Subject: Floor-mounted SCARA robot for heavy parts

Hello,

We build handling cells for makers of castings, batteries and gearboxes. Their parts are too heavy for the usual small SCARA, and a six-axis arm takes too much room. We need a four-axis SCARA robot for 50 kg, gripper included, at 1200 mm reach. We expect to sell 300 a year, in the middle of the market on price.

With full load at full reach it must swing a quarter turn in 1.2 s, there and back every 8 s, over two shifts. It must lift 300 mm in 0.9 s, and turn a load of 3 kg m² by half a turn in 1.2 s. Vertical travel is at least 350 mm, and the tool's end must come down to within 20 mm of the mounting face. It should cover 250° around its base, from full reach in to 400 mm.

Our plinths are 300 mm wide, with four M16 threads on 188 mm front to back by 216 mm across. Above the plinth we have 1400 mm. Our mezzanines and hoists want it under 200 kg. Grippers clamp on a plain 35 mm h7 shaft, at least 30 mm long, and need 20 signal wires and three 6 mm air lines at the arm.

Supply is three-phase 220 V, with 3.8 kW of motors in total. The halls are dry, with ordinary dust. If power fails the load must not sink, but a fitter must be able to free it by hand. Any motor must come out with the arms in place. The robot has to pass ISO 10218-1.

Our works mills, turns, grinds, cuts and bends sheet, welds and coats. Around us are iron and light-alloy foundries, forges, moulders, heat treaters, gear cutters and electronics assemblers.

Regards,
Head of cell engineering

## Design

**What the moves ask**

A quarter turn in 1.2 s, half speeding up and half braking, needs 4 × 1.57 / 1.2² = 4.4 rad/s². At full reach that is 5.2 m/s² at the tool. I estimate 13 kg for the lifting parts, 60 kg for the outer arm with its drives and 49 kg for the inner arm. About the shoulder that gives 63 × 1.2² + 60 × 0.95² + 6 = 151 kg m². The load's own inertia and the motor's rotor, seen through its gear, add some 12, so the shoulder needs 163 × 4.36 = 710 N m. Two such moves every 8 s make 710 × √(2.4/8) = 390 N m effective. The elbow has to hold about 330 N m in the same move, 180 N m effective.

**Lift the shaft, not the arms**

I could raise both arms on the column. That moves 172 kg where a sliding shaft at the tip moves 63 kg, so lift motor and brake would grow 2.7 times. The shaft slides at the tip.

The drives then decide the arms. Elbow motor, lift and roll motors and the lift's tower stand in line on the outer arm, and need 650 mm from elbow to shaft. The inner arm gets the other 550 mm. With the elbow at 150° the tool comes in to 325 mm. The outer arm lies above the inner one, so its underside is free for the shaft.

**Two big joints**

One choice at the elbow is to leave its drive in the base and run a belt through the inner arm. On a pulley of 80 mm radius, 330 N m is 4.1 kN of belt pull, and the belt's stretch shows at the tool. I put motor and reducer on the elbow's axis and accept their weight there.

Both joints get cycloidal reducers, 81 to 1, whose own angular-contact bearings carry the arm:

- Shoulder: a 1.3 kW motor gives 6.2 × 81 × 0.8 = 400 N m rated, and I allow 1000 N m peak. The reducer is rated at 784 N m.
- Elbow: a 1.0 kW motor gives 3.2 × 81 × 0.8 = 207 N m, with 500 N m peak. The reducer is rated at 412 N m.

Standing still, the stretched arms tilt the shoulder bearing with about 1420 N m. The controller holds the load to 10 m/s² sideways and 5 m/s² upward. I then estimate 1950 of 2500 N m at the shoulder and 1100 of 1600 N m at the elbow, still to be tested.

The inner arm is a closed box, 144 × 132 mm with 7 mm walls. With its tapered flanks the section modulus is about 137 cm³, so 1950 N m makes 14 MPa in the beam. Strength would allow aluminium, but stiffness decides. Picking up 50 kg lowers the tool by about 0.2 mm through this beam in iron, and by half as much again in aluminium. Inner arm and column are cast iron. The outer arm is aluminium A356, because its weight swings.

**The shaft and its tower**

A single shaft with both screw and spline grooves is compact, but each turn of the load then also shifts its height unless both drives correct it. I separate the two. A hollow 40 mm ball spline turns and guides the load; a 25 × 20 mm ball screw stands 118 mm behind it and lifts a carriage that holds the shaft's top.

Lifting 300 mm in 0.9 s peaks at 0.67 m/s, which is 2000 rpm at the screw and 3330 rpm at the motor through 24 and 40 teeth. A 10 mm lead would need 6670 rpm through the same belt, and the motor ends at 5000. The force is 63 × (9.8 + 1.5) = 710 N; the drive is rated at 950 N.

Load and screw pull on different lines, so two size 20 rails on the tower's back take the couple. The ball spline alone sets the line of travel. A shim at each rail's block is ground to the gap found on that robot.

The roll motor drives a hollow strain wave reducer, 30 to 1, by belt. Half a turn in 1.2 s needs 8.7 × 3 = 26 N m, and the drive is rated at 50 N m.

Two 16 mm rods and a tie plate follow the shaft. They stiffen it little: 6,400 mm⁴ against the shaft's 118,000. They give a part beside the tool that does not turn, from which lift and roll are set to zero.

The closed tower is 530 mm high: 30 mm of buffer, 3 mm of free travel, 400 mm of stroke and 60 mm of carriage come first, then the top.

**Stops, brakes and lines**

Lift and roll have spring brakes. The lift's 3.2 N m becomes 5.3 N m at the screw, or 1680 N before friction, against 618 N of weight. A push button behind the conduit releases both brakes while it is held. As drawn it runs on the cabinet's mains-fed 24 V, so it is dead after a full power failure, and the load stuck. Button and brakes must therefore run on a 24 V battery of 1.2 A h in the cabinet, which is kept charged; it has yet to be added. They draw about 1 A together, so a minute's release takes 0.02 A h. Shoulder and elbow carry no weight about their axes and have no brakes.

At full speed the shoulder stores ½ × 163 × 3.93² = 1260 J. At the same bend, a stop for this needs 1.7 times the diameter of one for 250 J. I drew the smaller ones: they take about 250 J by bending, and are then changed from outside. The controller slows the arms toward both ends of travel. If it fails to, an arm can break past its stop and hit someone. The stops of both joints must therefore hold full load at full speed; their size, their seats and the shock to the reducers have to be worked out, and may cost some swing.

The reducers have their input gears on the axis, so no cable passes there. Twelve lines leave the base behind the column and arch over both arms in a 40 mm conduit, with a swivel at each end. The price is a dead zone: with the shoulder past 60°, the elbow goes no further than 135° in the same sense. What is lost for good is the inner work area straight behind the base.

**Making, assembly and service**

At 300 a year, sand castings pay for column, top plate and both arms, and dies do not. Covers are laser-cut and bent; the rest is mostly milled or turned. Cores need large openings, and I use them: screws, grease plugs and motors are reached through them.

The shoulder drive is built on the top plate and lowered into the column. The inner arm follows, then the outer arm, complete with lift and tower, is bolted from below. The cable unit, made up on the bench, goes on before hood, tower shell, rear box and hatch.

The shoulder motor comes out through the column's rear window, the elbow motor upward, and the other two from under the hood. Each main motor is held to its gear by a screw behind the grease outlet. At the elbow that outlet faces down, so a motor change there also costs a grease change.

**Against the brief**

- 50 kg at 1200 mm: met by calculation.
- Quarter turn in 1.2 s: met by calculation, 710 of 1000 N m peak at the shoulder and 330 of 500 N m at the elbow.
- There and back every 8 s: to be tested. 390 of 400 N m effective at the shoulder and 180 of 200 N m at the elbow are too close to call on estimated masses.
- Lift and half turn: met by calculation, 710 of 950 N and 26 of 50 N m.
- Travel: met, 400 mm, down to 3 mm above the mounting face. If the lift overruns into its buffers, the shaft's end can drop some 9 mm below that face.
- Work area: 280° at full reach as drawn. To be checked with the stronger stops, which may take at most 15° at each end if 250° is to remain. At 400 mm, 250° needs both ways of bending the elbow.
- Plinth: met, foot 262 mm wide on the given bolts.
- Height: met at the tower, 1226 mm. To be tested at the conduit, which arches higher as the arms fold back, to some 1380 mm by estimate.
- Mass: met, rated 170 kg; my sum by links is 176 kg.
- Tool: met in length and lines, 34 mm of plain shaft with a 1 mm flat for the clamp, 24 wires, three air lines. The 35 mm end is not yet specified as h7; the shaft's order must say so.
- Supply: met, 1.3 + 1.0 + 2 × 0.75 = 3.8 kW at 220 V.
- Load held without power: met by calculation.
- Load freed by hand: missed as drawn, since the button is dead after a full power failure. It needs the battery in the cabinet; a minute's release would take 0.02 of its 1.2 A h.
- Motors out with the arms in place: met, with the elbow's grease lost.
- ISO 10218-1: missed as drawn, since it asks for mechanical stops that hold full load at full speed. Its other demands, dust, and life over two shifts: to be tested.
- Price: not costed.

Weak spots remain. The stops need a crash test and do not cover full speed. Peak torques at all three turning joints exceed the reducers' ratings, so the supplier must confirm them for emergency stops. The reducers' cases are made to order. At the foot of the stroke, the quarter-turn move bends the shaft's tip by at least 262 × 475³ / (3 × 210,000 × 118,000) = 0.4 mm until it settles.

**Still missing: stronger stops and a battery**

The stronger stops are not in the model that follows, nor is the battery for the brake release. Both hold up the robot's release.

design.py (build123d, millimetres) builds the pieces and their assembly, and ends with product, the parts list, where each made piece names the folder of its shop programs. Its other words: bodies: what moves as one, the first standing still; joins: how the copies of a body hold; joints: a tree, each at 0 in the pose drawn; stops: copies that meet at the end of a range; couples: gears, screws, belts and cables; cables: drawn only; order: each copy with the way it comes from, and how far; show: about six seconds of the product at work; stands: false if it is held, hung or bolted down; mounted: what a wall, door or bench holds; slack: loose by nature, but captive; yearly: how many are made in a year; spec: the ratings, loads, sizes and flows of such a product; drives: what moves each axis; tools: tool points with their payload; unit: two parts of one bought reducer or screw. Part 1 of 4:

FILE: design.py
"""Heavy-payload SCARA robot: four axes, 50 kg, 1200 mm reach. The arms stand stretched toward -x."""
import math
from dataclasses import dataclass

from build123d import *


# ---------------------------------------------------------------- skeleton
INNER_L, OUTER_L = 550, 650
COLUMN_H, PLATE_T, INNER_H, OUTER_H, TOWER_H = 347, 33, 132, 105, 530
SHOULDER_GAP, ELBOW_GAP = 54, 25  # the grey rings between the links
Z_RING = COLUMN_H + PLATE_T
Z_INNER = Z_RING + SHOULDER_GAP
Z_OUTER = Z_INNER + INNER_H + ELBOW_GAP
Z_DECK = Z_OUTER + OUTER_H
Z_TOOL = 393
J1_RANGE, J2_RANGE, J4_RANGE = 140, 150, 360
KEEP_OUT = (60, 135)  # once J1 has passed the first angle, J2 goes no further than the second in the same sense
STROKE, LIFT_UP = 400, 10  # the shaft stands LIFT_UP below the top of its stroke
OVERTRAVEL = 3  # free travel past each end of the stroke, before the buffers touch
FIT, LEAD_IN = 0.04, 0.5  # play of a spigot in its H7 seat; chamfer at each seat's mouth
WIDE_FIT = 0.2  # play of a spigot or rail that its seat only guides in, and that is aligned before it is screwed down
DOWEL, DOWEL_HOLES, DOWEL_WIDE = (6, 16), (6, 6.1), 6.2  # a dowel is pressed in by half its length; it locates in the first hole and only clocks in the others
EDGE_BREAK, FINE_BREAK = 0.5, 0.3  # chamfers on cut edges that a hand meets: the larger pieces' rims and recesses; sheet covers, the foot and counterbores
CLAMP_GAP = 0.3  # under a cap that clamps bearings
DRAFT = 1
PITCH = {3: 0.5, 4: 0.7, 5: 0.8, 6: 1, 8: 1.25, 10: 1.5, 12: 1.75}
CLEAR = {3: 3.4, 4: 4.5, 5: 5.5, 6: 6.6, 8: 9, 10: 11}
HEAD_D = {3: 5.5, 4: 7, 5: 8.5, 6: 10, 8: 13, 10: 16}
COUNTERBORE = {4: 8, 5: 10, 6: 11, 8: 14, 10: 18}
KEY_AF = {3: 2.5, 4: 3, 5: 4, 6: 5, 8: 6, 10: 8}
SHEET, BEND_R = 2, 2
UP, DOWN, REAR, FRONT, LEFT, RIGHT = [0, 0, 1], [0, 0, -1], [1, 0, 0], [-1, 0, 0], [0, -1, 0], [0, 1, 0]

# ---------------------------------------------------------------- base
FOOT_T, FOOT_X, FOOT_Y, FOOT_NOSE, FOOT_SEAT = 26, 106, 131, 146, 22.5
FLOOR_BOLT, FLOOR_SPOT_D = (94, 108), 33  # four M16 on ISO 7089 washers, in seats to DIN 974-1
MAIN_EARTH = (12, 13)  # the outside earth screw in the foot's rear edge: degrees round its arc, height
COLUMN_D, COLUMN_WALL, COLUMN_NECK_D, COLUMN_FLANGE = 250, 9, 194, 30
COLUMN_SPIGOT_D, COLUMN_SPIGOT_H, COLUMN_PCD = 208, 3.5, 228
EAR_R, EAR_ANGLE, EAR_Z, EAR_PCD = 73, 44, (324, 338), 166  # two ears in the neck, by which the casting is clamped for machining
HATCH_ANGLE, HATCH_Z, HATCH_H, HATCH_EDGE = 37, 55, 268, 6
HATCH_WINDOW, CABLE_WINDOW, CABLE_WINDOW_Z = (120, 224), (142, 254), 170  # the shoulder motor comes out through the rear window
RIB_X, RIB_T, RIB_Z = 114, 20, (40, 340)  # the rear box is screwed to two ribs
BAND_D = 256
BOX_W, BOX_FRONT, BOX_END, BOX_Z, BOX_SCREW_X = 180, 98, 213, 34, 105
BOX_INSIDE, BOX_PLAY = BOX_W / 2 - SHEET, 0.5  # the box hangs on the column alone and stands clear of the top plate
PANEL, PANEL_Z, PANEL_OPENING = (164, 160), 135, (132, 128)  # connector plate
DOOR, DOOR_Z, DOOR_OPENING = (132, 112), 280, (100, 80)  # battery door
PANEL_EDGE = 8
CONNECTOR_PITCH, CONNECTOR_Z, UNION_PITCH, UNION_Z = 46, (96, 160), 30, 128  # all but the encoders' connector
CONNECTOR_M, CONNECTOR_NOSE, CONNECTOR_FLANGE, CONNECTOR_TAIL, POWER_L, ENCODER_L, USER_L = 25, 23, (32, 3), 16, 22, 56, 34
POWER_KEYS, ENCODER_KEY, USER_KEY = (80, 120, 200, 280), 100, 240  # each connector's second key stands at an angle of its own
UNION_M, UNION_AF, UNION_H, UNION_TAIL = 14, 17, 14, 18
BOARD, BOARD_T, BOARD_HOLES, BOARD_PLUG_Y, STANDOFF_L = (84, 64), 1.6, (75, 55), 20, 8
CELLS, CELL_PEGS = ((0, -18), (0, 1)), (23.24, 6)  # AA holders
TURRET, TURRET_X, TURRET_ROOF = (74, 100, 46), 176, 16
CABLE_WAY, BRACKET_WAY = 50, 48  # the cable unit's connectors and plugs pass these holes in top plate and bracket
CONDUIT_D, CONDUIT_BORE, CONDUIT_X = 40, 30, 178
LANE_D, USER_CABLE_D = (7, 6, 7, 6, 6, 4, 4, 6, 6, 7, 6), 8  # eleven lines lie round the user's cable
LANE_PCD, GRIP_PCD, LANE_SHIFT = 22.5, 30, 22  # in the conduit, in a grip, and the length over which they close up
GRIP, GRIP_LIP, GRIP_SQUEEZE = (42, 15), (46, 3), 0.8
RISER_H, RISER_THREAD, RISER_RELIEF = 129, (36, 1.5, 15), (3.15, 1.1)
SWIVEL_D, SWIVEL_BODY, SWIVEL_H = 44, 15, 38  # the collar at each end of the conduit
STUB, SWIVEL_SEAT, SWIVEL_CLAWS = (40, 1.5, 14), 13, 16  # the M40 x 1.5 stub that a swivel screws onto, how far it does, and how deep it holds the hose
STOP_POST_AT, SHOULDER_PIN_X, ELBOW_PIN_X = (116, 65), -129, -203
STOP_ROOT_R, STOP_SOCKET = 2, (7, 10)  # the fillet in which a stop bends; depth and pilot depth of its hexagon socket
STOP_BOSS, STOP_RIB = (16, 9), (14, 50)  # a cast boss's wall round a stop's shank, at its foot and top; the rib that ties the elbow's to both flanks
SHOULDER_ZERO, ELBOW_ZERO = (108, 157.5), (100, 0)  # radius and angle at which a joint's two gauge pins meet
SEAL_T, CORD, CORD_GROOVE = 7, 2.5, (3.5, 1.9)

# ---------------------------------------------------------------- inner arm
SHOULDER_D, BOWL_D, BEAM_W, BEAM_BLEND = 224, 208, 144, 22
CREASE_Z, TAPER, INNER_EDGE_R = 61, 8, (5, 3)
INNER_WALL, CAP_RIM, RIM_RUN = 7, 10, 40  # the beam's wall; the thicker one round each cap, and the length over which that would run out
SHOULDER_FLOOR, SHOULDER_ROOM_D, SHOULDER_WELL_D = 36, 206, 160
ELBOW_FLOOR, ELBOW_ROOM_D, ELBOW_WELL_D, BOWL_RECESS = 77, 186, 120, (160, 26)
SHOULDER_DISH, ELBOW_DISH, DISH_WEB, VENT_Y = 84, 60, 14, 16  # the floors are dished; their holes take the clamping screws and drain the dishes
SPOT = 2  # depth of a spot face in a cast skin
HOIST_X, HOIST_BOSS, PORT_WAY = (-130, -300), (20, 16, 32), 14  # threads for M12 eyebolts and their bosses; ways to the reducers' grease plugs
CAP_T, SHOULDER_CAP_D, SHOULDER_CAP_SINK, ELBOW_CAP_D, CAP_EDGE = 4, 188, 1.5, 152, 8

# ---------------------------------------------------------------- outer arm, from the elbow axis
ARM_W, ELBOW_D, ELBOW_BLEND, ARM_WALL = 180, 222, 30, 9
TIP_X = -OUTER_L
NOSE_X = TIP_X - 17
ARM_FLOOR, DECK_T, NOSE_FLOOR, ELBOW_BASE, ELBOW_DECK = 12, 14, 57, 37, 24
NOSE_BLOCK_END, ELBOW_BLOCK_END, PILLAR = -492, -106, (40, 56)
DECK_SLOT, DECK_SLOT_END, DECK_EYE_D, DECK_HOIST_X = (98, 76), -200, 130, -165
ROD_D, ROD_X, ROD_Y = 16, 87, 60  # from the shaft
LEAD_X = 118  # ball screw, from the shaft
BUSH_D, BUSH_L, BUSH_FLANGE, BUSH_PCD, BUSH_POCKET = 28, 70, (37, 48, 6), 38, (39, 5.5, 10.5)  # LMK16L
TOWER_END, BACK_T, BACK_SCREW_Y, BACK_DOWEL_Y, TOP_T = -476, 15, 68, 54, 20
BACK_X = TOWER_END - BACK_T / 2
TOWER_INSIDE = ARM_W / 2 - SHEET
TOWER_SCREW_Z = (18, 115, 247, 380, 512)
TOWER_TOP_SCREW, TOWER_FOOT_SCREW = (-626, 521), (-639, 17)
SHELL_BLOCK, SHELL_BLOCK_PITCH = (36, 14, 24), 24
BUFFER, TOP_BUFFER, BUFFER_STUD, BUFFER_AT = (30, 30, 8), (25, 25, 6), 12, (112, 68)  # diameter, height and thread; the stud's length; from the shaft
RAIL, RAIL_WAIST, RAIL_Y, RAIL_Z, RAIL_SINK = (20, 17.5, 520), 14.6, 63, 3, 1  # profile rail 20, sunk into the tower's back
RAIL_PITCH, RAIL_SCREWS, RAIL_FOOT, RAIL_HOLE = 60, 9, 30, (6, 9.5, 8.5)
RUNNER, RUNNER_H, RUNNER_GAP, RUNNER_PITCH = (44, 65.2, 92.2), 30, 4.6, (32, 50)  # the rail's long block: width, steel, over its caps
RUNNER_NIPPLE, NIPPLE_WAY = 24, 10  # a block's grease nipple, from the rail's foot, and the hole in the deck that it dips into
SHIM = (42, 64, 2)  # between carriage and block; ground to the gap of each robot, 1.6 to 2.4
TOP_SKIN, BUFFER_NOTCH, RUNNER_NOTCH = 5, (94, 50), (127, 39)  # over the tower top's recesses; where its notches begin, from the shaft
HOOD_X, HOOD_W, HOOD_H, HOOD_R, HOOD_FOOT = (-442, -83), 150, 229, 4, 31
SOCKET_X, SOCKET_FLANGE, SOCKET_SKIRT, SOCKET_PCD = -164, (63, 4), 30, 56
USER_SOCKET_Y, USER_SOCKET_D, USER_SOCKET_FOOT = 49, 27, (40, 32, 10)
HOOD_UNION_Y, HOOD_UNION_X = -47, (-197, -175, -153)
RELEASE_X, RELEASE, RELEASE_HEAD, RELEASE_BUTTON, RELEASE_NUT = 48, (16, 15, 26, 7), (18, 2), (12, 2.5), (2, 3)  # brake release button behind the conduit: thread, its length, depth, tabs
HOOD_OPENING, HOOD_SLOT_W = (80, 126, 12), 48  # the hood lifts off over the bracket's fittings and the conduit
BRACKET_T, BRACKET_W, BRACKET_FOOT, BRACKET_REACH = 4, 142, 50, 134
BRACKET_EARTH_Z = 180
GROMMET = (38, 9, 44, 2.5)  # hole, depth, head, its thickness
ADAPTER_RIM, ADAPTER_D, ADAPTER_BORE, ADAPTER_SINK, ADAPTER_FLOOR, ADAPTER_PCD = (196, 10), 164, 152, 14, 14, 180
MOTOR_PLATE, MOTOR_SLOTS, SLOT_TRAVEL = (96, 136, 10), (17, 56), 8
KEY_NOTCH = (15, 22)  # room for the key at the tension screw of the motor ahead
TENSION_BLOCK, TENSION_PITCH, TENSION_GAP = (12, 26, 12), 17, 6

# ---------------------------------------------------------------- lift and roll
BELT_Z, BELT_W, BELT_PITCH, BELT_BACK, BELT_LAND = 89, 15, 5, 1.17, 0.57  # HTD 5M
PULLEY_FACE, PULLEY_FLANGE, END_WASHER = 17, 1.5, (6.6, 28, 3)
BELT_SLACK = 12  # a motor goes in so far ahead of its place, into the slack belt
LIFT_BELT, ROLL_BELT = (40, 24, 92), (56, 42, 210)  # teeth: driven pulley, motor pulley, belt
LEAD_D, LEAD, LEAD_SHOULDER, LEAD_SEAT_D, LEAD_COLLAR_D = 25, 20, 49, 22, 20
LEAD_NUT, LEAD_FLANGE, LEAD_PCD = (47, 62), (74, 56, 12), 60
LEAD_BEARING, TOP_BEARING = (17, 40, 12, 25), (15, 35, 11, 21.4)  # 7203 pair, 6202: bore, outside, width, inner ring
SHAFT_BEARING, TIE_BEARING = (30, 55, 13, 39), (40, 62, 12, 46.5)  # 7006 pair, 6908
LEAD_LOCK, SHAFT_LOCK = (17, 1, 28, 5), (30, 1.5, 45, 7)  # KM3, KM6: thread, pitch, outside, height
LOCK_RESERVE, LOCK_RELIEF = 2, 1.5  # a journal is so much shorter than its pair of bearings, and ends in a relief so wide
LEAD_CAP, LEAD_CAP_PCD, LEAD_CAP_SINK, LEAD_CAP_ROOM = (68, 11), 54, 12, (33, 11)
RETAINER, RETAINER_PCD, RETAINER_BORE = (80, 6), 67, 47
WAVE_FLANGE, WAVE_PCD, WAVE_BODY, WAVE_BACK, WAVE_SEAT = (147, 10), 132, 112, 32, 19  # strain wave unit 32
WAVE_OUT, WAVE_IN, WAVE_BORE, WAVE_IN_PCD = (96, 24), (60, 40), 43, 51.5
HUB_D, HUB_H, HUB_PCD, HUB_SPIGOT = 128, 38, 82, 3
SPLINE_D, SPLINE_BORE, SPLINE_NUT, SPLINE_FLANGE, SPLINE_SHOWS = 40, 20, (64, 100), (100, 14), 70
SHAFT_PLUG = (25, 4, 13, 1.6)  # keeps dirt out of the tower: head, its thickness, depth, wall
TOOL_D, TOOL_END, CROSS_HOLE = 35, 36, (6, 67)  # the shaft's plain end, up to the tie plate; the hole for a tommy bar
TOOL_GAP = 2  # the tool's shoulder stands so far below the tie plate
TIE_T, TIE_NOSE_R, TIE_X, TIE_W, TIE_ROD_SEAT, TIE_BEARING_Z = 24, 38, (64, 106), 150, 8, 8
CARRIAGE_T, CARRIAGE_FLOOR, CARRIAGE_ROD_SEAT = 60, 32, 19
CARRIAGE_NOSE_R, CARRIAGE_NECK, CARRIAGE_BAR, CARRIAGE_BOSS_R = 40, 60, (53, 170), 36
Z_TIE = Z_TOOL + TOOL_END
Z_CARRIAGE = Z_DECK + BUFFER[1] + OVERTRAVEL + STROKE - LIFT_UP
Z_TOP = Z_DECK + TOWER_H - TOP_T
Z_HUB = Z_OUTER + WAVE_SEAT - WAVE_OUT[1] - HUB_H
ROD_L = Z_CARRIAGE + CARRIAGE_ROD_SEAT - (Z_TIE + TIE_T - TIE_ROD_SEAT)


@dataclass(frozen=True)
class Servo:
    """An AC servo motor's standard flange and shaft."""
    frame: float
    pcd: float
    screw: int
    pilot: tuple
    shaft: tuple
    flange: float
    body: float
    length: float

    @property
    def plugs(self):
        """How far behind the flange's face the power and the encoder plug stand."""
        return self.body - 30, self.length - 20

    @property
    def shoulder(self):
        """How far ahead of the flange's face the shaft steps down."""
        return self.pilot[1] + 2


@dataclass(frozen=True)
class Cycloid:
    """A cycloidal reducer, from its case's seat toward its output."""
    flange: tuple
    body: tuple
    spigot: tuple
    pcd: float
    screw: int
    grip: float
    output: tuple
    out_pcd: float
    out_screws: int
    sleeve: tuple
    seal_d: float
    cord_d: float
    ratio: int = 81

    def output_bolts(self, at=(0, 0)):
        return ring(self.out_pcd, self.out_screws, 180 / self.out_screws, at)

    @property
    def pinion(self):
        """The input gear's end, on which its draw screw bears."""
        return self.output[1] - 18

    @property
    def inlet(self):
        """The grease inlet's distance from the axis; the outlet lies on the axis."""
        return self.sleeve[0] / 2 + 3.5


@dataclass(frozen=True)
class Stop:
    """An end stop's stud. Its thicker shank lies flush in a bored seat, so that the stud bends before the seat gives; the tail only draws it home, with thread lock."""
    d: float
    h: float
    shank: tuple
    tail: tuple
    relief: tuple

    @property
    def depth(self):
        return self.shank[1] + self.tail[1]


STOP_POST = Stop(18, 27, (32, 24), (6, 9), (1.85, 0.7))  # shank and tail
SHOULDER_PIN = Stop(24, 37, (34, 40), (10, 13), (2.65, 1))  # shank and tail
ELBOW_PIN = Stop(24, 37, (40, 55), (10, 13), (2.65, 1))  # shank and tail
J1_SERVO = Servo(130, 145, 8, (110, 6), (22, 55), 14, 135, 175)
J2_SERVO = Servo(110, 130, 8, (95, 5), (19, 55), 14, 118, 168)
BRAKE_SERVO = Servo(80, 90, 5, (70, 3), (19, 35), 8, 145, 180)
J1_GEAR = Cycloid((200, 52), (200, 52), (150, 6), 178, 8, 22, (150, 64), 120, 12, (40, -20, 32), 62, 157)
J2_GEAR = Cycloid((183, 19), (153, 58), (130, 5), 168, 6, 12, (120, 68), 92, 8, (30, -63, 12), 47, 138)
PLATE_RECESS, ELBOW_RECESS = 4, 12  # the seats of the J1 motor and the J2 reducer
KEY_W, KEY_H = 6, 2.5  # DIN 6885 key, above the shaft
WAVE_RATIO = 30
GREASE_OUTLET, GREASE_INLET = (12, 1.5, 10), (8, 1, 8)  # DIN 906 plugs: thread, pitch, length
PLUG = (14, 24)  # a motor's plug: height, width
MOTOR_LID, MOTOR_GROOVE, MOTOR_GROOVE_Y = (84, 8), (2, 3), (25, 32)  # on the elbow motor
GROMMET_Z = [z - ADAPTER_SINK for z in J2_SERVO.plugs]


# ---------------------------------------------------------------- patterns and holes
def ring(d, count, start=0, at=(0, 0)):
    return [(at[0] + d / 2 * math.cos(a), at[1] + d / 2 * math.sin(a)) for a in (math.radians(start + 360 * k / count) for k in range(count))]


def corners(x, y, at=(0, 0)):
    return [(at[0] + i * x, at[1] + j * y) for i in (-1, 1) for j in (-1, 1)]


def pair(x, y):
    return [(x, -y), (x, y)]


def facing(point, way):
    """A place on a face, its z pointing out of the metal."""
    return Plane(origin=point, z_dir=way).location


def above(z, points=((0, 0),)):
    return [facing((x, y, z), (0, 0, 1)) for x, y in points]


def below(z, points=((0, 0),)):
    return [facing((x, y, z), (0, 0, -1)) for x, y in points]


def flanks(y, points):
    return [facing((x, side * y, z), (0, side, 0)) for side in (-1, 1) for x, z in points]


def behind(x, points):
    return [facing((x, y, z), (1, 0, 0)) for y, z in points]


@dataclass(frozen=True)
class Holes:
    """Like holes. kind: drill, tap, ream, spot (a flat floor), recess (milled) or seat (H7, with a lead-in).
    head: a counterbore's diameter and depth, or a countersink's diameter alone."""
    kind: str
    d: float
    depth: float
    places: list
    through: bool = False
    head: tuple = ()
    fine: float = 0

    @property
    def pitch(self):
        return self.fine or PITCH[self.d]

    @property
    def drilled(self):
        """Diameter and depth of the drill that goes ahead."""
        if self.kind == "tap":
            return round(self.d - self.pitch + 0.01, 1), self.depth + 3 * self.pitch
        return (self.d - 0.15, self.depth + 1.5) if self.kind == "ream" else (self.d, self.depth)

    def seats(self, lift=0):
        """Where the heads of the screws bear."""
        return [place * Pos(0, 0, lift - (self.head[1] if len(self.head) == 2 else 0)) for place in self.places]

    def profile(self):
        r, end = self.d / 2, -self.depth - (1 if self.through else 0)
        if len(self.head) == 2:
            mouth = [(self.head[0] / 2, 2), (self.head[0] / 2, -self.head[1]), (r, -self.head[1])]
        elif self.head or self.kind == "seat":
            wide = self.head[0] / 2 if self.head else r + LEAD_IN
            mouth = [(wide, 0), (r, r - wide)]
        else:
            mouth = [(r, 2)]
        floor = [(r, end), (0, end)]
        if self.kind in ("drill", "tap", "ream") and not self.through:
            core, deep = self.drilled[0] / 2, -self.drilled[1]
            floor = [(r, end)] + ([(core, end), (core, deep)] if core < r else []) + [(0, deep - core * math.tan(math.radians(20)))]
        return [(0, mouth[0][1])] + mouth + floor


def screw_holes(size, depth, places, sunk=0):
    return Holes("drill", CLEAR[size], depth, places, True, (COUNTERBORE[size], sunk) if sunk else ())


def open_recess(d, depth, places, through=False):
    """A recess whose mouth a hand or a cable meets: its edge is broken."""
    return Holes("recess", d, depth, places, through, (d + 2 * EDGE_BREAK,))


def stop_holes(stop, places):
    """A stop's seat, and the thread for its tail in the seat's floor."""
    seat = Holes("seat", *stop.shank, places)
    return seat, Holes("tap", *stop.tail, seat.seats(-seat.depth), True)


def zero_pin(r, angle, side, at=(0, 0)):
    """The place of one link's gauge pin: it touches the other link's when the joint stands at 0."""
    return ring(2 * r, 1, angle + side * math.degrees(math.asin(DOWEL[0] / 2 / r)), at)


def dowel_seat(places):
    return Holes("ream", DOWEL[0], DOWEL[1] / 2, places)


def dowel_hole(places, d=DOWEL_HOLES[1]):
    return Holes("ream", d, DOWEL[1] / 2 + 2, places)


def outline(points, plane=Plane.XZ):
    """A closed half section or profile, to revolve or extrude."""
    return Face(Wire.make_polygon([plane.from_local_coords(point) for point in points]))


def cut_holes(*groups):
    for holes in groups:
        cutter = Solid.revolve(outline(holes.profile()), 360, Axis.Z)
        add([cutter.moved(place) for place in holes.places], mode=Mode.SUBTRACT)


def break_cut_edges(sheet):
    """Chamfers a sheet cover wherever a narrow cut face meets one of its two skins."""
    cut = [face for face in sheet.faces() if face.area < SHEET / 2 * sum(edge.length for edge in face.edges())]
    skins = {edge for face in sheet.faces() - cut for edge in face.edges()}
    chamfer([edge for face in cut for edge in face.edges() if edge in skins], FINE_BREAK)


def turned(outside, inside, *holes):
    with BuildPart() as piece:
        revolve(outline(outside + inside), Axis.Z)
        cut_holes(*holes)
    return piece.part


def barrel(d, z0, z1, mode=Mode.ADD, at=(0, 0)):
    add(Solid.make_cylinder(d / 2, z1 - z0, Plane((*at, z0))), mode=mode)


def block(x, y, z, mode=Mode.ADD):
    add(Solid.make_box(x[1] - x[0], y[1] - y[0], z[1] - z[0], Plane((x[0], y[0], z[0]))), mode=mode)


def lean(height):
    return height * math.tan(math.radians(DRAFT))


def level(z, sketch):
    return sketch.moved(Location((0, 0, z)))


def threads(*groups):
    return [{"male": False, "d": holes.d, "pitch": holes.pitch, "from": list(place.position), "to": list((place * Pos(0, 0, -holes.depth)).position)}
            for holes in groups for place in holes.places]


def thread(male, d, pitch, z0, z1):
    return [{"male": male, "d": d, "pitch": pitch, "from": [0, 0, z0], "to": [0, 0, z1]}]


def belt_centres(teeth):
    """Distance between the pulleys at which the belt closes."""
    big, small = (n * BELT_PITCH / math.tau for n in teeth[:2])
    centres = teeth[2] * BELT_PITCH / 2
    for _ in range(8):
        slant = math.asin((big - small) / centres)
        centres = (teeth[2] * BELT_PITCH - big * (math.pi + 2 * slant) - small * (math.pi - 2 * slant)) / (2 * math.cos(slant))
    return centres


LEAD_AT = (TIP_X + LEAD_X, 0)
RAIL_X = TOWER_END - BACK_T + RAIL_SINK - TIP_X
TIP_AT, ELBOW_AT = (TIP_X, 0), (-INNER_L, 0)
LIFT_MOTOR_X = LEAD_AT[0] + belt_centres(LIFT_BELT)
ROLL_MOTOR_X = TIP_X + belt_centres(ROLL_BELT)
MOTORS_X = (LIFT_MOTOR_X, ROLL_MOTOR_X)
TENSION_X = MOTOR_PLATE[0] / 2 + TENSION_GAP + TENSION_BLOCK[0] / 2


# ================================================================ base
HATCH_SCREW_ANGLE = HATCH_ANGLE - math.degrees(HATCH_EDGE / (COLUMN_D / 2))
HATCH_SCREW_Z = (HATCH_Z + HATCH_EDGE, HATCH_Z + HATCH_H / 2, HATCH_Z + HATCH_H - HATCH_EDGE)
HATCH_WAYS = [Vector(-math.cos(math.radians(HATCH_SCREW_ANGLE)), side * math.sin(math.radians(HATCH_SCREW_ANGLE)), 0) for side in (-1, 1)]
BOX_SCREWS = [(BOX_SCREW_X, z) for z in (60, 190, 320)]
COLUMN_BOLTS = ring(COLUMN_PCD, 8)
FLOOR_HOLES = Holes("drill", 18, FOOT_T, below(0, corners(*FLOOR_BOLT)), True)
FLOOR_SPOTS = Holes("spot", FLOOR_SPOT_D, FOOT_T + 3 - FOOT_SEAT, above(FOOT_T + 3, corners(*FLOOR_BOLT)))  # seats of the floor bolts
FLOOR_DOWELS = Holes("ream", 8, 12, below(0, [(-FOOT_NOSE + 14, 0), (FOOT_NOSE - 14, 0)]))
COLUMN_TAPS = Holes("tap", 10, 21, above(COLUMN_H, COLUMN_BOLTS))
COLUMN_DOWEL_AT = ring(COLUMN_PCD, 1, 202.5)
COLUMN_DOWEL = dowel_seat(above(COLUMN_H, COLUMN_DOWEL_AT))
FOOT_R = (FOOT_Y ** 2 + (FOOT_NOSE - FOOT_X) ** 2) / (2 * (FOOT_NOSE - FOOT_X))
MAIN_EARTH_TAP = Holes("tap", 6, 12, [Pos(FOOT_NOSE - FOOT_R, 0) * Rot(0, 0, -MAIN_EARTH[0]) * facing((FOOT_R, 0, MAIN_EARTH[1]), REAR)])
MAIN_EARTH_WAY = list(Plane(MAIN_EARTH_TAP.places[0]).z_dir)
EAR_HOLES = Holes("drill", 8.5, EAR_Z[1] - EAR_Z[0], above(EAR_Z[1], [at for k in (-3, -1, 1, 3) for at in ring(EAR_PCD, 2, 90 + k * EAR_ANGLE / 8)]), True)
HATCH_TAPS = Holes("tap", 4, COLUMN_WALL - SHEET, [facing(way * (COLUMN_D / 2 - SHEET) + Vector(0, 0, z), way) for way in HATCH_WAYS for z in HATCH_SCREW_Z[:2]], True)
HATCH_TOP_TAPS = Holes("tap", 4, 10, [facing(way * (COLUMN_D / 2 - SHEET) + Vector(0, 0, HATCH_SCREW_Z[2]), way) for way in HATCH_WAYS])
RIB_TAPS = Holes("tap", 4, 8, flanks(BOX_INSIDE, BOX_SCREWS))


def foot_outline(grow=0):
    with BuildSketch() as foot:
        with BuildLine():
            x, y, nose = FOOT_X, FOOT_Y, FOOT_NOSE
            Line((-x, -y), (x, -y))
            ThreePointArc((x, -y), (nose, 0), (x, y))
            Line((x, y), (-x, y))
            ThreePointArc((-x, y), (-nose, 0), (-x, -y))
        make_face()
        fillet(foot.vertices(), 4)
        if grow:
            offset(amount=grow)
    return foot.sketch


def column_window(size, z, way, reach):
    """A cored window in the column's wall, narrowing outward."""
    with BuildPart() as window:
        with BuildSketch(Plane(origin=(way * 60, 0, z), x_dir=(0, 1, 0), z_dir=(way, 0, 0))):
            RectangleRounded(*size, 14)
        extrude(amount=reach - 60, taper=2)
    return window.part


def column_room(past):
    """The column's core, which runs past each opening."""
    bore, neck, step = COLUMN_D / 2 - COLUMN_WALL, COLUMN_NECK_D / 2, COLUMN_H - COLUMN_FLANGE - 10
    with BuildPart() as room:
        revolve(outline([(0, -past), (bore, -past), (bore, step - 16), (neck, step), (neck, COLUMN_H + past), (0, COLUMN_H + past)]), Axis.Z)
        low, high = EAR_Z
        ear = outline([(EAR_R, low), (neck - 4, low), (neck + 1, low - 5), (neck + 1, high + 5), (neck - 4, high), (EAR_R, high)])
        add([Solid.revolve(ear, EAR_ANGLE, Axis.Z).rotate(Axis.Z, way - EAR_ANGLE / 2) for way in (90, 270)], mode=Mode.SUBTRACT)
        add(column_window(HATCH_WINDOW, HATCH_Z + HATCH_H / 2 - 6, -1, COLUMN_D / 2 + past))
        add(column_window(CABLE_WINDOW, CABLE_WINDOW_Z, 1, COLUMN_D / 2 + past))
    return room.part


def foot_height(x):
    """The foot's top falls to both sides of the parting."""
    return FOOT_T - lean(abs(x))


def column_outside(foot):
    """The column's cast skin on the given foot outline. It is drawn along x."""
    r = COLUMN_D / 2
    with BuildPart() as column:
        extrude(foot, amount=FOOT_T)
        extrude(outline([(-200, 0), (200, 0), *((x, foot_height(x)) for x in (200, 0, -200))]), amount=200, both=True, mode=Mode.INTERSECT)  # draft
        with BuildSketch(Plane.XZ) as wall:
            Polygon((0, 10), (r + 5, 10), (r + 5, FOOT_T - 4), (r + 4, FOOT_T), (r, FOOT_T + 4), (r, COLUMN_H), (0, COLUMN_H), align=None)
            fillet([v for v in wall.vertices() if abs(v.Y - FOOT_T - 4) < 0.01], 6)
        revolve(axis=Axis.Z)
        for side in (-1, 1):  # ribs for the rear box
            with BuildSketch(Plane(origin=(60, side * (BOX_INSIDE - RIB_T), sum(RIB_Z) / 2), x_dir=(0, 1, 0), z_dir=(1, 0, 0))):
                RectangleRounded(2 * RIB_T + 2 * lean(BOX_FRONT - 60), RIB_Z[1] - RIB_Z[0], 4)
            extrude(amount=RIB_X - 60, taper=DRAFT)
        with BuildSketch(Plane.XY.offset(HATCH_Z - 1)):  # the hatch lies flush
            Circle(r + 3)
            Circle(r - SHEET, mode=Mode.SUBTRACT)
            with Locations((-r, 0)):
                Rectangle(r, 2 * r * math.sin(math.radians(HATCH_ANGLE)) + 2, mode=Mode.INTERSECT)
        extrude(amount=HATCH_H + 2, mode=Mode.SUBTRACT)
    return column.part


def foot_edge_break():
    """What breaking the foot's upper edge takes off, before it is tilted to either slope."""
    low, high = FOOT_T - 1, FOOT_T + FINE_BREAK
    with BuildPart() as edge:
        extrude(level(low, foot_outline(1)), amount=high - low, dir=UP)
        add(drafted(foot_outline(1 - FINE_BREAK), low, high, 45), mode=Mode.SUBTRACT)
    return edge.part


def seat_edge_breaks():
    """What breaking the edges of the floor bolts' seats takes off: each rim in the sloping foot, up to the column's bead, and each hole's mouth."""
    rim, mouth = FLOOR_SPOT_D / 2 + FINE_BREAK, FLOOR_HOLES.d / 2 + FINE_BREAK
    with BuildPart() as rims:
        for x, y in corners(*FLOOR_BOLT):
            with Locations(Pos(x, y, foot_height(x)) * Rot(0, math.copysign(DRAFT, x), 0)):
                Cone(rim - 1, rim + 1, 2)
        barrel(COLUMN_D + 10, 0, COLUMN_H, Mode.SUBTRACT)
        with Locations(above(FOOT_SEAT, corners(*FLOOR_BOLT))):
            Cone(mouth - 1, mouth + 1, 2)
    return rims.part


def make_column():
    with BuildPart() as column:
        add(column_outside(foot_outline()))
        for side in (-1, 1):
            add(foot_edge_break().rotate(Axis((0, 0, FOOT_T), (0, side, 0)), DRAFT), mode=Mode.SUBTRACT)
        top, r = COLUMN_H + COLUMN_SPIGOT_H, (COLUMN_SPIGOT_D - WIDE_FIT) / 2
        revolve(outline([(0, COLUMN_H), (r, COLUMN_H), (r, top - LEAD_IN), (r - LEAD_IN, top), (0, top)]), Axis.Z)
        add(column_room(10), mode=Mode.SUBTRACT)
        cut_holes(FLOOR_HOLES, FLOOR_SPOTS, FLOOR_DOWELS, COLUMN_TAPS, COLUMN_DOWEL, MAIN_EARTH_TAP, EAR_HOLES, HATCH_TAPS, HATCH_TOP_TAPS, RIB_TAPS)
        add(seat_edge_breaks(), mode=Mode.SUBTRACT)
    return column.part


def make_hatch():
    r = COLUMN_D / 2
    with BuildPart() as hatch:
        add(Solid.revolve(outline([(r - SHEET, 0), (r, 0), (r, HATCH_H), (r - SHEET, HATCH_H)]), 2 * HATCH_ANGLE, Axis.Z).rotate(Axis.Z, 180 - HATCH_ANGLE))
        cut_holes(screw_holes(4, SHEET, [facing(way * r + Vector(0, 0, z - HATCH_Z), way) for way in HATCH_WAYS for z in HATCH_SCREW_Z]))
    return hatch.part


TURRET_BOLTS = corners(26, 38)
EARTH_AT = [(x, -68) for x in (150, 172, 194)]  # a screw for each earth lead
EARTH_WASHER, COVER_WASHER, BOND_WASHER = (5.3, 10, 0.6), (4.3, 8, 0.5), (6.4, 11, 0.7)  # serrated: they bite through the paint
PLATE_BOLT_HOLES = screw_holes(10, PLATE_T, above(PLATE_T, COLUMN_BOLTS), 11)
PLATE_REGISTER = Holes("seat", COLUMN_SPIGOT_D, PLATE_RECESS, below(0))
PLATE_MOTOR_SEAT = Holes("seat", J1_SERVO.pilot[0] + WIDE_FIT, J1_SERVO.pilot[1] + 0.5, below(PLATE_RECESS))  # the reducer's input centres the motor
PLATE_MOTOR_TAPS = Holes("tap", J1_SERVO.screw, 13, below(PLATE_RECESS, ring(J1_SERVO.pcd, 4, 45)))
PLATE_GEAR_SEAT = Holes("seat", J1_GEAR.spigot[0], J1_GEAR.spigot[1] + 0.5, above(PLATE_T))
PLATE_SEAL_SEAT = Holes("seat", J1_GEAR.seal_d, SEAL_T + 0.5, above(PLATE_T - PLATE_GEAR_SEAT.depth))
PLATE_EYE = Holes("recess", 50, PLATE_T, above(PLATE_T), True)
PLATE_GEAR_TAPS = Holes("tap", J1_GEAR.screw, 20.5, above(PLATE_T, ring(J1_GEAR.pcd, 12, 15)))
PLATE_CABLE_WAY = open_recess(CABLE_WAY, PLATE_T, above(PLATE_T, [(CONDUIT_X, 0)]), True)
PLATE_TURRET_TAPS = Holes("tap", 5, 13, above(PLATE_T, [(TURRET_X + x, y) for x, y in TURRET_BOLTS]))
PLATE_POST_SEATS, PLATE_POST_TAPS = stop_holes(STOP_POST, above(PLATE_T, pair(*STOP_POST_AT)))
PLATE_EARTH_TAPS = Holes("tap", 5, 11, below(0, EARTH_AT))
PLATE_COLUMN_DOWEL = dowel_hole(below(0, COLUMN_DOWEL_AT))
PLATE_GEAR_DOWEL = dowel_seat(above(PLATE_T, [(0, J1_GEAR.pcd / 2)]))
PLATE_ZERO = dowel_seat(above(PLATE_T, zero_pin(*SHOULDER_ZERO, -1)))


def top_plate_outline(grow=0):
    with BuildSketch() as plate:
        Circle(BAND_D / 2)
        Rectangle(BOX_END - SHEET - BOX_PLAY, 2 * (BOX_INSIDE - BOX_PLAY), align=(Align.MIN, Align.CENTER))
        fillet([v for v in plate.vertices() if v.X > BAND_D / 2], 4)
        fillet([v for v in plate.vertices() if 0 < v.X < BAND_D / 2 - 10], 10.5)
        if grow:
            offset(amount=grow)
    return plate.sketch


def cord_groove(gear):
    """Inner and outer diameter of the O-ring's groove under a reducer."""
    return gear.cord_d + CORD - CORD_GROOVE[0], gear.cord_d + CORD + CORD_GROOVE[0]


def cut_cord_groove(gear, z):
    inner, outer = cord_groove(gear)
    revolve(outline([(inner / 2, z), (outer / 2, z), (outer / 2, z + CORD_GROOVE[1]), (inner / 2, z + CORD_GROOVE[1])]), Axis.Z, mode=Mode.SUBTRACT)


def make_top_plate():
    with BuildPart() as plate:
        extrude(top_plate_outline(), amount=PLATE_T)
        chamfer(plate.edges().filter_by(Plane.XY), EDGE_BREAK)
        cut_cord_groove(J1_GEAR, PLATE_T - CORD_GROOVE[1])
        cut_holes(PLATE_REGISTER, PLATE_MOTOR_SEAT, PLATE_GEAR_SEAT, PLATE_SEAL_SEAT, PLATE_EYE, PLATE_CABLE_WAY, PLATE_BOLT_HOLES,
                  PLATE_MOTOR_TAPS, PLATE_GEAR_TAPS, PLATE_TURRET_TAPS, PLATE_POST_SEATS, PLATE_POST_TAPS, PLATE_EARTH_TAPS, PLATE_COLUMN_DOWEL, PLATE_GEAR_DOWEL, PLATE_ZERO)
    return plate.part


def bent_strip(points, thickness, radius, plane=Plane.XY):
    """The section of a sheet whose middle line turns at the given points."""
    with BuildSketch(plane) as strip:
        with BuildLine():
            FilletPolyline(*points, radius=radius + thickness / 2)
            offset(amount=thickness / 2, side=Side.BOTH, kind=Kind.INTERSECTION)
        make_face()
        for end, near in ((points[0], points[1]), (points[-1], points[-2])):  # square ends
            angle = math.degrees(math.atan2(end[1] - near[1], end[0] - near[0]))
            with Locations(Location(end, angle)):
                Rectangle(thickness, thickness + 0.2, align=(Align.MIN, Align.CENTER), mode=Mode.SUBTRACT)
    return strip.sketch


PANEL_SCREWS = [(y, z) for y in (-PANEL[0] / 2 + PANEL_EDGE, PANEL[0] / 2 - PANEL_EDGE) for z in (-PANEL[1] / 2 + PANEL_EDGE, PANEL[1] / 2 - PANEL_EDGE)]
DOOR_SCREWS = corners(DOOR[0] / 2 - PANEL_EDGE, DOOR[1] / 2 - PANEL_EDGE)
CLINCH_HOLE, STANDOFF_HOLE = 5.4, 4.2
BOX_NUTS = [(y, z + PANEL_Z) for y, z in PANEL_SCREWS] + [(y, z + DOOR_Z) for y, z in DOOR_SCREWS]
BOX_FLOOR_W, BOX_RELIEF = BOX_W - 12, 2
BOX_SIDE_Z, BOX_TOP = BOX_Z + SHEET + BEND_R + BOX_RELIEF, Z_RING - BOX_PLAY
BOX_FLOOR_END, BOX_FLOOR_ARC = RIB_X - 12, COLUMN_D + 4
BOX_LINE = [(x, side * (BOX_W - SHEET) / 2) for x, side in ((BOX_FRONT, -1), (BOX_END - SHEET / 2, -1), (BOX_END - SHEET / 2, 1), (BOX_FRONT, 1))]
BOX_OPENINGS, OPENING_R = ((PANEL_OPENING, PANEL_Z), (DOOR_OPENING, DOOR_Z)), 6
BOX_HOLES = [Holes("drill", CLINCH_HOLE, SHEET, behind(BOX_END, BOX_NUTS), True), screw_holes(4, SHEET, flanks(BOX_W / 2, BOX_SCREWS))]
BOX_EARTH = screw_holes(5, SHEET, below(BOX_Z, [(175, 55)]))


def box_floor():
    """It is bent from the foot of the rear wall, and stands clear of the column."""
    x, z = BOX_END - SHEET / 2, BOX_Z + SHEET / 2
    with BuildPart() as floor:
        extrude(bent_strip([(BOX_FLOOR_END, z), (x, z), (x, BOX_SIDE_Z + BOX_RELIEF)], SHEET, BEND_R, Plane.XZ), amount=BOX_FLOOR_W / 2, both=True)
        barrel(BOX_FLOOR_ARC, BOX_Z - 1, BOX_Z + SHEET + 1, Mode.SUBTRACT)
        break_cut_edges(floor)
    return floor.part


def make_rear_box():
    with BuildPart() as box:
        extrude(bent_strip(BOX_LINE, SHEET, BEND_R, Plane.XY.offset(BOX_SIDE_Z)), amount=BOX_TOP - BOX_SIDE_Z, dir=(0, 0, 1))
        with BuildSketch(Plane.YZ.offset(BOX_END)):
            for size, z in BOX_OPENINGS:
                with Locations((0, z)):
                    RectangleRounded(*size, OPENING_R)
        extrude(amount=-SHEET, mode=Mode.SUBTRACT)
        break_cut_edges(box)
        add(box_floor())
        cut_holes(*BOX_HOLES, BOX_EARTH)
    return box.part


PANEL_CONNECTORS = [(k * CONNECTOR_PITCH, CONNECTOR_Z[row] - PANEL_Z) for k, row in ((0, 0), (1, 1), (0, 1), (-1, 1), (1, 0), (-1, 0))]  # J1 to J4, encoders, user
PANEL_UNIONS = [(k * UNION_PITCH, UNION_Z - PANEL_Z) for k in (-1, 0, 1)]
PANEL_EARTH = (0, 54)
BOARD_SCREWS = corners(BOARD_HOLES[0] / 2, BOARD_HOLES[1] / 2)


def make_connector_plate():
    with BuildPart() as plate:
        with BuildSketch():
            RectangleRounded(*PANEL, 5)
        extrude(amount=SHEET)
        cut_holes(screw_holes(4, SHEET, above(SHEET, PANEL_SCREWS)), Holes("drill", CONNECTOR_M + 0.4, SHEET, above(SHEET, PANEL_CONNECTORS), True),
                  Holes("drill", UNION_M + 0.4, SHEET, above(SHEET, PANEL_UNIONS), True), screw_holes(5, SHEET, above(SHEET, [PANEL_EARTH])))
    return plate.part


def make_battery_door():
    with BuildPart() as door:
        with BuildSketch():
            RectangleRounded(*DOOR, 5)
        extrude(amount=SHEET)
        cut_holes(screw_holes(4, SHEET, above(SHEET, DOOR_SCREWS)), Holes("drill", STANDOFF_HOLE, SHEET, above(SHEET, BOARD_SCREWS), True))
    return door.part


def make_battery_board():
    with BuildPart() as board:
        with BuildSketch():
            Rectangle(*BOARD)
        extrude(amount=BOARD_T)
        pegs = [(x + k * CELL_PEGS[0], y - k * CELL_PEGS[1]) for x, y in CELLS for k in (-1, 1)]
        cut_holes(Holes("drill", 3.2, BOARD_T, above(BOARD_T, BOARD_SCREWS), True), Holes("drill", 2.64, BOARD_T, above(BOARD_T, pegs), True))
    return board.part


TURRET_AXIS = [(CONDUIT_X - TURRET_X, 0)]
TURRET_ROOM = Holes("recess", GRIP[0], TURRET[2] - TURRET_ROOF, below(0, TURRET_AXIS))
TURRET_THREAD = Holes("tap", RISER_THREAD[0], TURRET_ROOF, above(TURRET[2], TURRET_AXIS), True, fine=RISER_THREAD[1])
TURRET_HOLES = screw_holes(5, TURRET[2], above(TURRET[2], TURRET_BOLTS), 6)


def turret_outline():
    with BuildSketch() as turret:
        RectangleRounded(*TURRET[:2], 4)
    return turret.sketch


def make_turret():
    with BuildPart() as turret:
        extrude(turret_outline(), amount=TURRET[2])
        cut_holes(TURRET_ROOM, TURRET_THREAD, TURRET_HOLES)
    return turret.part


def stub_section(top):
    """The outside of a threaded stub, rising from its relief, and its bore's mouth, falling."""
    r, bore, root, (relief, sunk) = STUB[0] / 2, CONDUIT_BORE / 2, top - STUB[2], RISER_RELIEF
    return [(r - sunk, root), (r - sunk, root + relief), (r, root + relief), (r, top - 1), (r - 1, top)], [(bore + 1, top), (bore, top - 1)]


def riser_section():
    """Its outside, rising, and its bore, falling."""
    r, bore, screw, deep, (relief, sunk), (stub, mouth) = CONDUIT_D / 2, CONDUIT_BORE / 2, RISER_THREAD[0] / 2, RISER_THREAD[2], RISER_RELIEF, stub_section(RISER_H)
    return ([(screw - 1, -deep), (screw, 1 - deep), (screw, -relief), (screw - sunk, -relief), (screw - sunk, 0), (r, 0), (r, RISER_H - STUB[2]), *stub],
            [*mouth, (bore, 1 - deep), (bore + 0.6, -deep)])


def make_conduit_riser():
    return turned(*riser_section())


def stop_section(stop):
    """A stop's outside, rising from the tip of its tail: what lies in the seat, whose mouth is on z = 0, and what stands out of it."""
    r, shank, floor, tail, tip, (relief, sunk) = stop.d / 2, (stop.shank[0] - FIT) / 2, -stop.shank[1], stop.tail[0] / 2, -stop.depth, stop.relief
    return ([(tail - 1, tip), (tail, tip + 1), (tail, floor - relief), (tail - sunk, floor - relief), (tail - sunk, floor), (shank - LEAD_IN, floor), (shank, floor + LEAD_IN)],
            [(shank, -0.3), (shank - 0.3, 0), (r, 0), (r, stop.h - 0.5), (r - 0.5, stop.h)])


def stop_stud(stop):
    (depth, pilot), key, (sunk, proud) = STOP_SOCKET, KEY_AF[stop.tail[0]], stop_section(stop)
    with BuildPart() as stud:
        with BuildSketch(Plane.XZ) as section:
            Polygon(*sunk, *proud, (0, stop.h), (0, -stop.depth), align=None)
            fillet(section.vertices().sort_by_distance((stop.d / 2, 0, 0))[0], STOP_ROOT_R)
        revolve(axis=Axis.Z)
        cut_holes(Holes("drill", key, pilot, above(stop.h)))
        with BuildSketch(Plane.XY.offset(stop.h)):
            RegularPolygon(key / 2, 6, major_radius=False)
        extrude(amount=-depth, mode=Mode.SUBTRACT)
    return stud.part


def make_stop_post():
    return stop_stud(STOP_POST)


def make_stop_pin():
    return stop_stud(SHOULDER_PIN)


def make_elbow_stop_pin():
    return stop_stud(ELBOW_PIN)


# ================================================================ inner arm
SHOULDER_SEAT = Holes("seat", J1_GEAR.output[0], J1_GEAR.output[1] - SHOULDER_GAP, below(0))
SHOULDER_BOLTS = screw_holes(10, SHOULDER_FLOOR - SHOULDER_SEAT.depth, below(SHOULDER_SEAT.depth, J1_GEAR.output_bolts()))
SHOULDER_SPOTS = Holes("spot", 20, SPOT, above(SHOULDER_FLOOR, J1_GEAR.output_bolts()))
SHOULDER_CAP_SEAT = open_recess(SHOULDER_CAP_D + 1, SHOULDER_CAP_SINK, above(INNER_H))
SHOULDER_CAP_TAPS = Holes("tap", 4, CAP_RIM - SHOULDER_CAP_SINK, above(INNER_H - SHOULDER_CAP_SINK, ring(SHOULDER_CAP_D - 2 * CAP_EDGE, 6)), True)
SHOULDER_PIN_SEAT, SHOULDER_PIN_TAP = stop_holes(SHOULDER_PIN, below(0, [(SHOULDER_PIN_X, 0)]))
SHOULDER_DOWEL = dowel_seat(below(SHOULDER_SEAT.depth, [(0, J1_GEAR.out_pcd / 2)]))
SHOULDER_ZERO_HOLE = dowel_seat(below(0, zero_pin(*SHOULDER_ZERO, 1)))
BOWL_FLOOR = INNER_H + ELBOW_GAP + ELBOW_RECESS - J2_GEAR.output[1]
BOWL = open_recess(*BOWL_RECESS, above(INNER_H, [ELBOW_AT]))
BOWL_SEAT = Holes("seat", J2_GEAR.output[0], INNER_H - BOWL.depth - BOWL_FLOOR, above(INNER_H - BOWL.depth, [ELBOW_AT]))
BOWL_BOLTS = screw_holes(10, BOWL_FLOOR - ELBOW_FLOOR, above(BOWL_FLOOR, J2_GEAR.output_bolts(ELBOW_AT)))
BOWL_SPOTS = Holes("spot", 20, SPOT, below(ELBOW_FLOOR, J2_GEAR.output_bolts(ELBOW_AT)))
BOWL_DOWEL = dowel_seat(above(BOWL_FLOOR, [(-INNER_L, J2_GEAR.out_pcd / 2)]))
BOWL_ZERO = dowel_seat(above(INNER_H, zero_pin(*ELBOW_ZERO, -1, ELBOW_AT)))
ELBOW_CAP_SEAT = open_recess(ELBOW_CAP_D + 1, CAP_T, below(0, [ELBOW_AT]))
ELBOW_CAP_TAPS = Holes("tap", 4, CAP_RIM - CAP_T, below(CAP_T, ring(ELBOW_CAP_D - 2 * CAP_EDGE, 6, 0, ELBOW_AT)), True)
VENTS = Holes("drill", 8.5, DISH_WEB, above(SHOULDER_FLOOR, pair(0, VENT_Y)) + above(ELBOW_FLOOR + DISH_WEB, pair(-INNER_L, VENT_Y)), True)
PORT_WAYS = Holes("drill", PORT_WAY, DISH_WEB, above(SHOULDER_FLOOR, [(0, 0), (J1_GEAR.inlet, 0)]) + above(ELBOW_FLOOR + DISH_WEB, [ELBOW_AT, (-INNER_L - J2_GEAR.inlet, 0)]), True)

INNER_HOIST_TAPS = Holes("tap", 12, 22, above(INNER_H, [(x, 0) for x in HOIST_X]))


def inner_outline(inset=0):
    with BuildSketch() as arm:
        Circle(SHOULDER_D / 2 - inset)
        with Locations(ELBOW_AT):
            Circle(BOWL_D / 2 - inset)
        Rectangle(INNER_L, BEAM_W - 2 * inset, align=(Align.MAX, Align.CENTER))
        fillet([v for v in arm.vertices() if abs(abs(v.Y) - BEAM_W / 2 + inset) < 0.01], BEAM_BLEND + inset)
    return arm.sketch


def inner_outside():
    """The inner arm's cast skin, parted at the crease."""
    with BuildPart() as arm:
        widest = level(CREASE_Z, inner_outline())
        for height, slope in ((INNER_H - CREASE_Z, DRAFT), (-CREASE_Z, math.degrees(math.atan(TAPER / CREASE_Z)))):
            with BuildPart() as half:
                extrude(widest, amount=abs(height), dir=(0, 0, height))
                draft(half.faces().filter_by(Plane.XY, reverse=True), Plane.XY.offset(CREASE_Z), math.copysign(slope, height))
        fillet(arm.faces().sort_by(Axis.Z)[-1].edges(), INNER_EDGE_R[0])
        fillet(arm.faces().sort_by(Axis.Z)[0].edges(), INNER_EDGE_R[1])
        add([dish(SHOULDER_DISH, 0, SHOULDER_FLOOR - DISH_WEB), dish(ELBOW_DISH, INNER_H, ELBOW_FLOOR + DISH_WEB, ELBOW_AT)], mode=Mode.SUBTRACT)
    return arm.part


def well(d, z0, z1, at=(0, 0)):
    """A cored opening, d across at z0, with its draft toward z1."""
    return Solid.make_cone(d / 2, d / 2 - 2 * lean(abs(z1 - z0)), abs(z1 - z0), Plane((*at, z0), z_dir=(0, 0, z1 - z0)))


def dish(d, z0, z1, at=(0, 0)):
    """A cast recess with a rounded floor at z1."""
    cone = well(d, z0, z1, at)
    return cone.fillet(4, cone.edges().filter_by(GeomType.CIRCLE).sort_by(SortBy.RADIUS)[:1])


def pin_boss(stop, x):
    """The cast boss round a stop pin's seat."""
    return Solid.make_cone(*(stop.shank[0] / 2 + wall for wall in STOP_BOSS), stop.depth, Plane((x, 0, 0)))


def boss_feet(room, z):
    """Where round bosses meet a core's floor or roof."""
    return [edge for edge in room.edges() if edge.is_closed and abs(edge.center().Z - z) < 0.01]


def inner_room(past):
    """The inner arm's core: it leaves upward at the shoulder and downward at the elbow."""
    wall, roof, rim, half = INNER_WALL, INNER_H - INNER_WALL, INNER_H - CAP_RIM, BEAM_W / 2 - INNER_WALL
    with BuildPart() as room:
        with BuildSketch(Plane.YZ) as beam:
            low, high = half - TAPER * (1 - wall / CREASE_Z), half - 2 * lean(roof - CREASE_Z)
            Polygon((-low, wall), (low, wall), (half, CREASE_Z), (high, roof), (-high, roof), (-half, CREASE_Z), align=None)
            fillet([v for v in beam.vertices() if abs(v.Y - CREASE_Z) > 1], 8)
        extrude(amount=-INNER_L)
        floor_end, cup_end = SHOULDER_PIN_X - SHOULDER_PIN.shank[0], -INNER_L + BOWL.d / 2 + 14
        for side_view in ([(1, 0), (1, SHOULDER_FLOOR), (floor_end, SHOULDER_FLOOR), (floor_end - SHOULDER_FLOOR, 0)],  # each reducer's floor, and the cap's rim across from it
                          [(1, INNER_H), (1, rim), (floor_end, rim), (floor_end - RIM_RUN, INNER_H)],
                          [(-INNER_L - 1, INNER_H), (-INNER_L - 1, ELBOW_FLOOR), (cup_end - 18, ELBOW_FLOOR), (cup_end + 20, INNER_H)],
                          [(-INNER_L - 1, 0), (-INNER_L - 1, CAP_RIM), (cup_end, CAP_RIM), (cup_end + RIM_RUN, 0)]):
            extrude(outline(side_view), amount=BEAM_W, both=True, mode=Mode.SUBTRACT)
        add([pin_boss(SHOULDER_PIN, SHOULDER_PIN_X)] + [Solid.make_cone(*HOIST_BOSS, Plane((x, 0, INNER_H), z_dir=DOWN)) for x in HOIST_X], mode=Mode.SUBTRACT)
        fillet([edge for z in (roof, rim, SHOULDER_FLOOR) for edge in boss_feet(room, z)], 4)
        for d, z0, z1, at in ((SHOULDER_ROOM_D, rim, SHOULDER_FLOOR, (0, 0)), (ELBOW_ROOM_D, ELBOW_FLOOR, CAP_RIM, ELBOW_AT)):
            chamber = well(d, z0, z1, at)
            add(chamber.fillet(4, chamber.edges().filter_by(GeomType.CIRCLE)))
        add([well(SHOULDER_WELL_D, rim, INNER_H + past), well(ELBOW_WELL_D, CAP_RIM, -past, ELBOW_AT)])
    return room.part


def make_inner_arm():
    with BuildPart() as arm:
        add(inner_outside())
        add(inner_room(5), mode=Mode.SUBTRACT)
        cut_holes(SHOULDER_SEAT, SHOULDER_BOLTS, SHOULDER_SPOTS, SHOULDER_CAP_SEAT, SHOULDER_CAP_TAPS, SHOULDER_PIN_SEAT, SHOULDER_PIN_TAP, SHOULDER_DOWEL, SHOULDER_ZERO_HOLE,
                  BOWL, BOWL_SEAT, BOWL_BOLTS, BOWL_SPOTS, BOWL_DOWEL, BOWL_ZERO, ELBOW_CAP_SEAT, ELBOW_CAP_TAPS, VENTS, PORT_WAYS, INNER_HOIST_TAPS)
    return arm.part


def cap_holes(d):
    return Holes("drill", CLEAR[4], CAP_T, above(CAP_T, ring(d - 2 * CAP_EDGE, 6)), True, (9,))


def access_cap(d):
    with BuildPart() as cap:
        barrel(d, 0, CAP_T)
        cut_holes(cap_holes(d))
    return cap.part


def make_shoulder_cap():
    return access_cap(SHOULDER_CAP_D)


def make_elbow_cap():
    return access_cap(ELBOW_CAP_D)


# ================================================================ outer arm
RODS_AT = pair(TIP_X + ROD_X, ROD_Y)
BUSH_BOLTS = [point for at in RODS_AT for point in ring(BUSH_PCD, 4, 45, at)]
SHELL_BLOCKS_AT = pair(TOWER_FOOT_SCREW[0], TOWER_INSIDE - SHELL_BLOCK[1] / 2)
HOOD_FOOT_SCREWS = pair(HOOD_X[0] - 14, 65)
BRACKET_SCREWS = pair(HOOD_X[1] - SHEET - BRACKET_FOOT + 9, 44)
ARM_GEAR_RECESS = open_recess(J2_GEAR.flange[0] + 1, ELBOW_RECESS, below(0))
ARM_GEAR_SEAT = Holes("seat", J2_GEAR.spigot[0], J2_GEAR.spigot[1] + 0.5, below(ELBOW_RECESS))
ARM_SEAL_SEAT = Holes("seat", J2_GEAR.seal_d, SEAL_T + 0.5, below(ELBOW_RECESS + ARM_GEAR_SEAT.depth))
ARM_EYE = Holes("recess", 38, ELBOW_BASE - ELBOW_RECESS, below(ELBOW_RECESS), True)
ARM_GEAR_TAPS = Holes("tap", J2_GEAR.screw, 14.5, below(ELBOW_RECESS, ring(J2_GEAR.pcd, 12, 15)))
ARM_GEAR_DOWEL = dowel_seat(below(ELBOW_RECESS, [(0, J2_GEAR.pcd / 2)]))
ARM_PIN_SEAT, ARM_PIN_TAP = stop_holes(ELBOW_PIN, below(0, [(ELBOW_PIN_X, 0)]))
ARM_ZERO = dowel_seat(below(0, zero_pin(*ELBOW_ZERO, 1)))
ARM_WAVE_RECESS = open_recess(WAVE_FLANGE[0] + 1, WAVE_SEAT, below(0, [TIP_AT]))
ARM_WAVE_SEAT = Holes("seat", WAVE_BODY, NOSE_FLOOR - WAVE_SEAT, below(WAVE_SEAT, [TIP_AT]), True)
ARM_WAVE_TAPS = Holes("tap", 5, 12, below(WAVE_SEAT, ring(WAVE_PCD, 12, 15, TIP_AT)))
ARM_CAP_RECESS = open_recess(LEAD_CAP[0] + 2, LEAD_CAP_SINK, below(0, [LEAD_AT]))
ARM_LEAD_SEAT = Holes("seat", LEAD_BEARING[1], LEAD_SHOULDER - LEAD_CAP_SINK, below(LEAD_CAP_SINK, [LEAD_AT]))
ARM_LEAD_EYE = Holes("recess", 34, NOSE_FLOOR - LEAD_SHOULDER, below(LEAD_SHOULDER, [LEAD_AT]), True)
ARM_CAP_TAPS = Holes("tap", 5, 12, below(LEAD_CAP_SINK, ring(LEAD_CAP_PCD, 4, 45, LEAD_AT)))
ARM_BUSH_SEATS = Holes("seat", BUSH_D + WIDE_FIT, NOSE_FLOOR - BUSH_POCKET[2], below(BUSH_POCKET[2], RODS_AT), True)  # the rods centre their bushes
ARM_BUSH_TAPS = Holes("tap", 4, 11, below(BUSH_POCKET[2], BUSH_BOLTS))
ARM_BACK_BOLTS = screw_holes(8, OUTER_H, below(0, pair(BACK_X, BACK_SCREW_Y)), 32)
ARM_ADAPTER_RECESS = open_recess(ADAPTER_RIM[0] + 0.6, ADAPTER_RIM[1], above(OUTER_H))
ARM_ADAPTER_SEAT = Holes("seat", ADAPTER_D, ELBOW_DECK - ADAPTER_RIM[1], above(OUTER_H - ADAPTER_RIM[1]), True)
ARM_ADAPTER_TAPS = Holes("tap", 5, ELBOW_DECK - ADAPTER_RIM[1], above(OUTER_H - ADAPTER_RIM[1], ring(ADAPTER_PCD, 6, 30)), True)
ARM_ROD_WAYS = Holes("drill", 20, DECK_T, above(OUTER_H, RODS_AT), True)
ARM_DOWELS = dowel_seat(above(OUTER_H, pair(BACK_X, BACK_DOWEL_Y)))
ARM_HOIST_TAP = Holes("tap", 8, DECK_T, above(OUTER_H, [(DECK_HOIST_X, 0)]), True)
ARM_PLATE_TAPS = Holes("tap", 6, DECK_T, above(OUTER_H, [point for x in MOTORS_X for point in corners(*MOTOR_SLOTS, (x, 0))]), True)
ARM_BUFFER_TAPS = Holes("tap", BUFFER[2], DECK_T, above(OUTER_H, pair(TIP_X + BUFFER_AT[0], BUFFER_AT[1])), True)
ARM_NIPPLE_WAYS = Holes("drill", NIPPLE_WAY, DECK_T, above(OUTER_H, pair(TIP_X + RAIL_X - RUNNER_NIPPLE, RAIL_Y)), True)
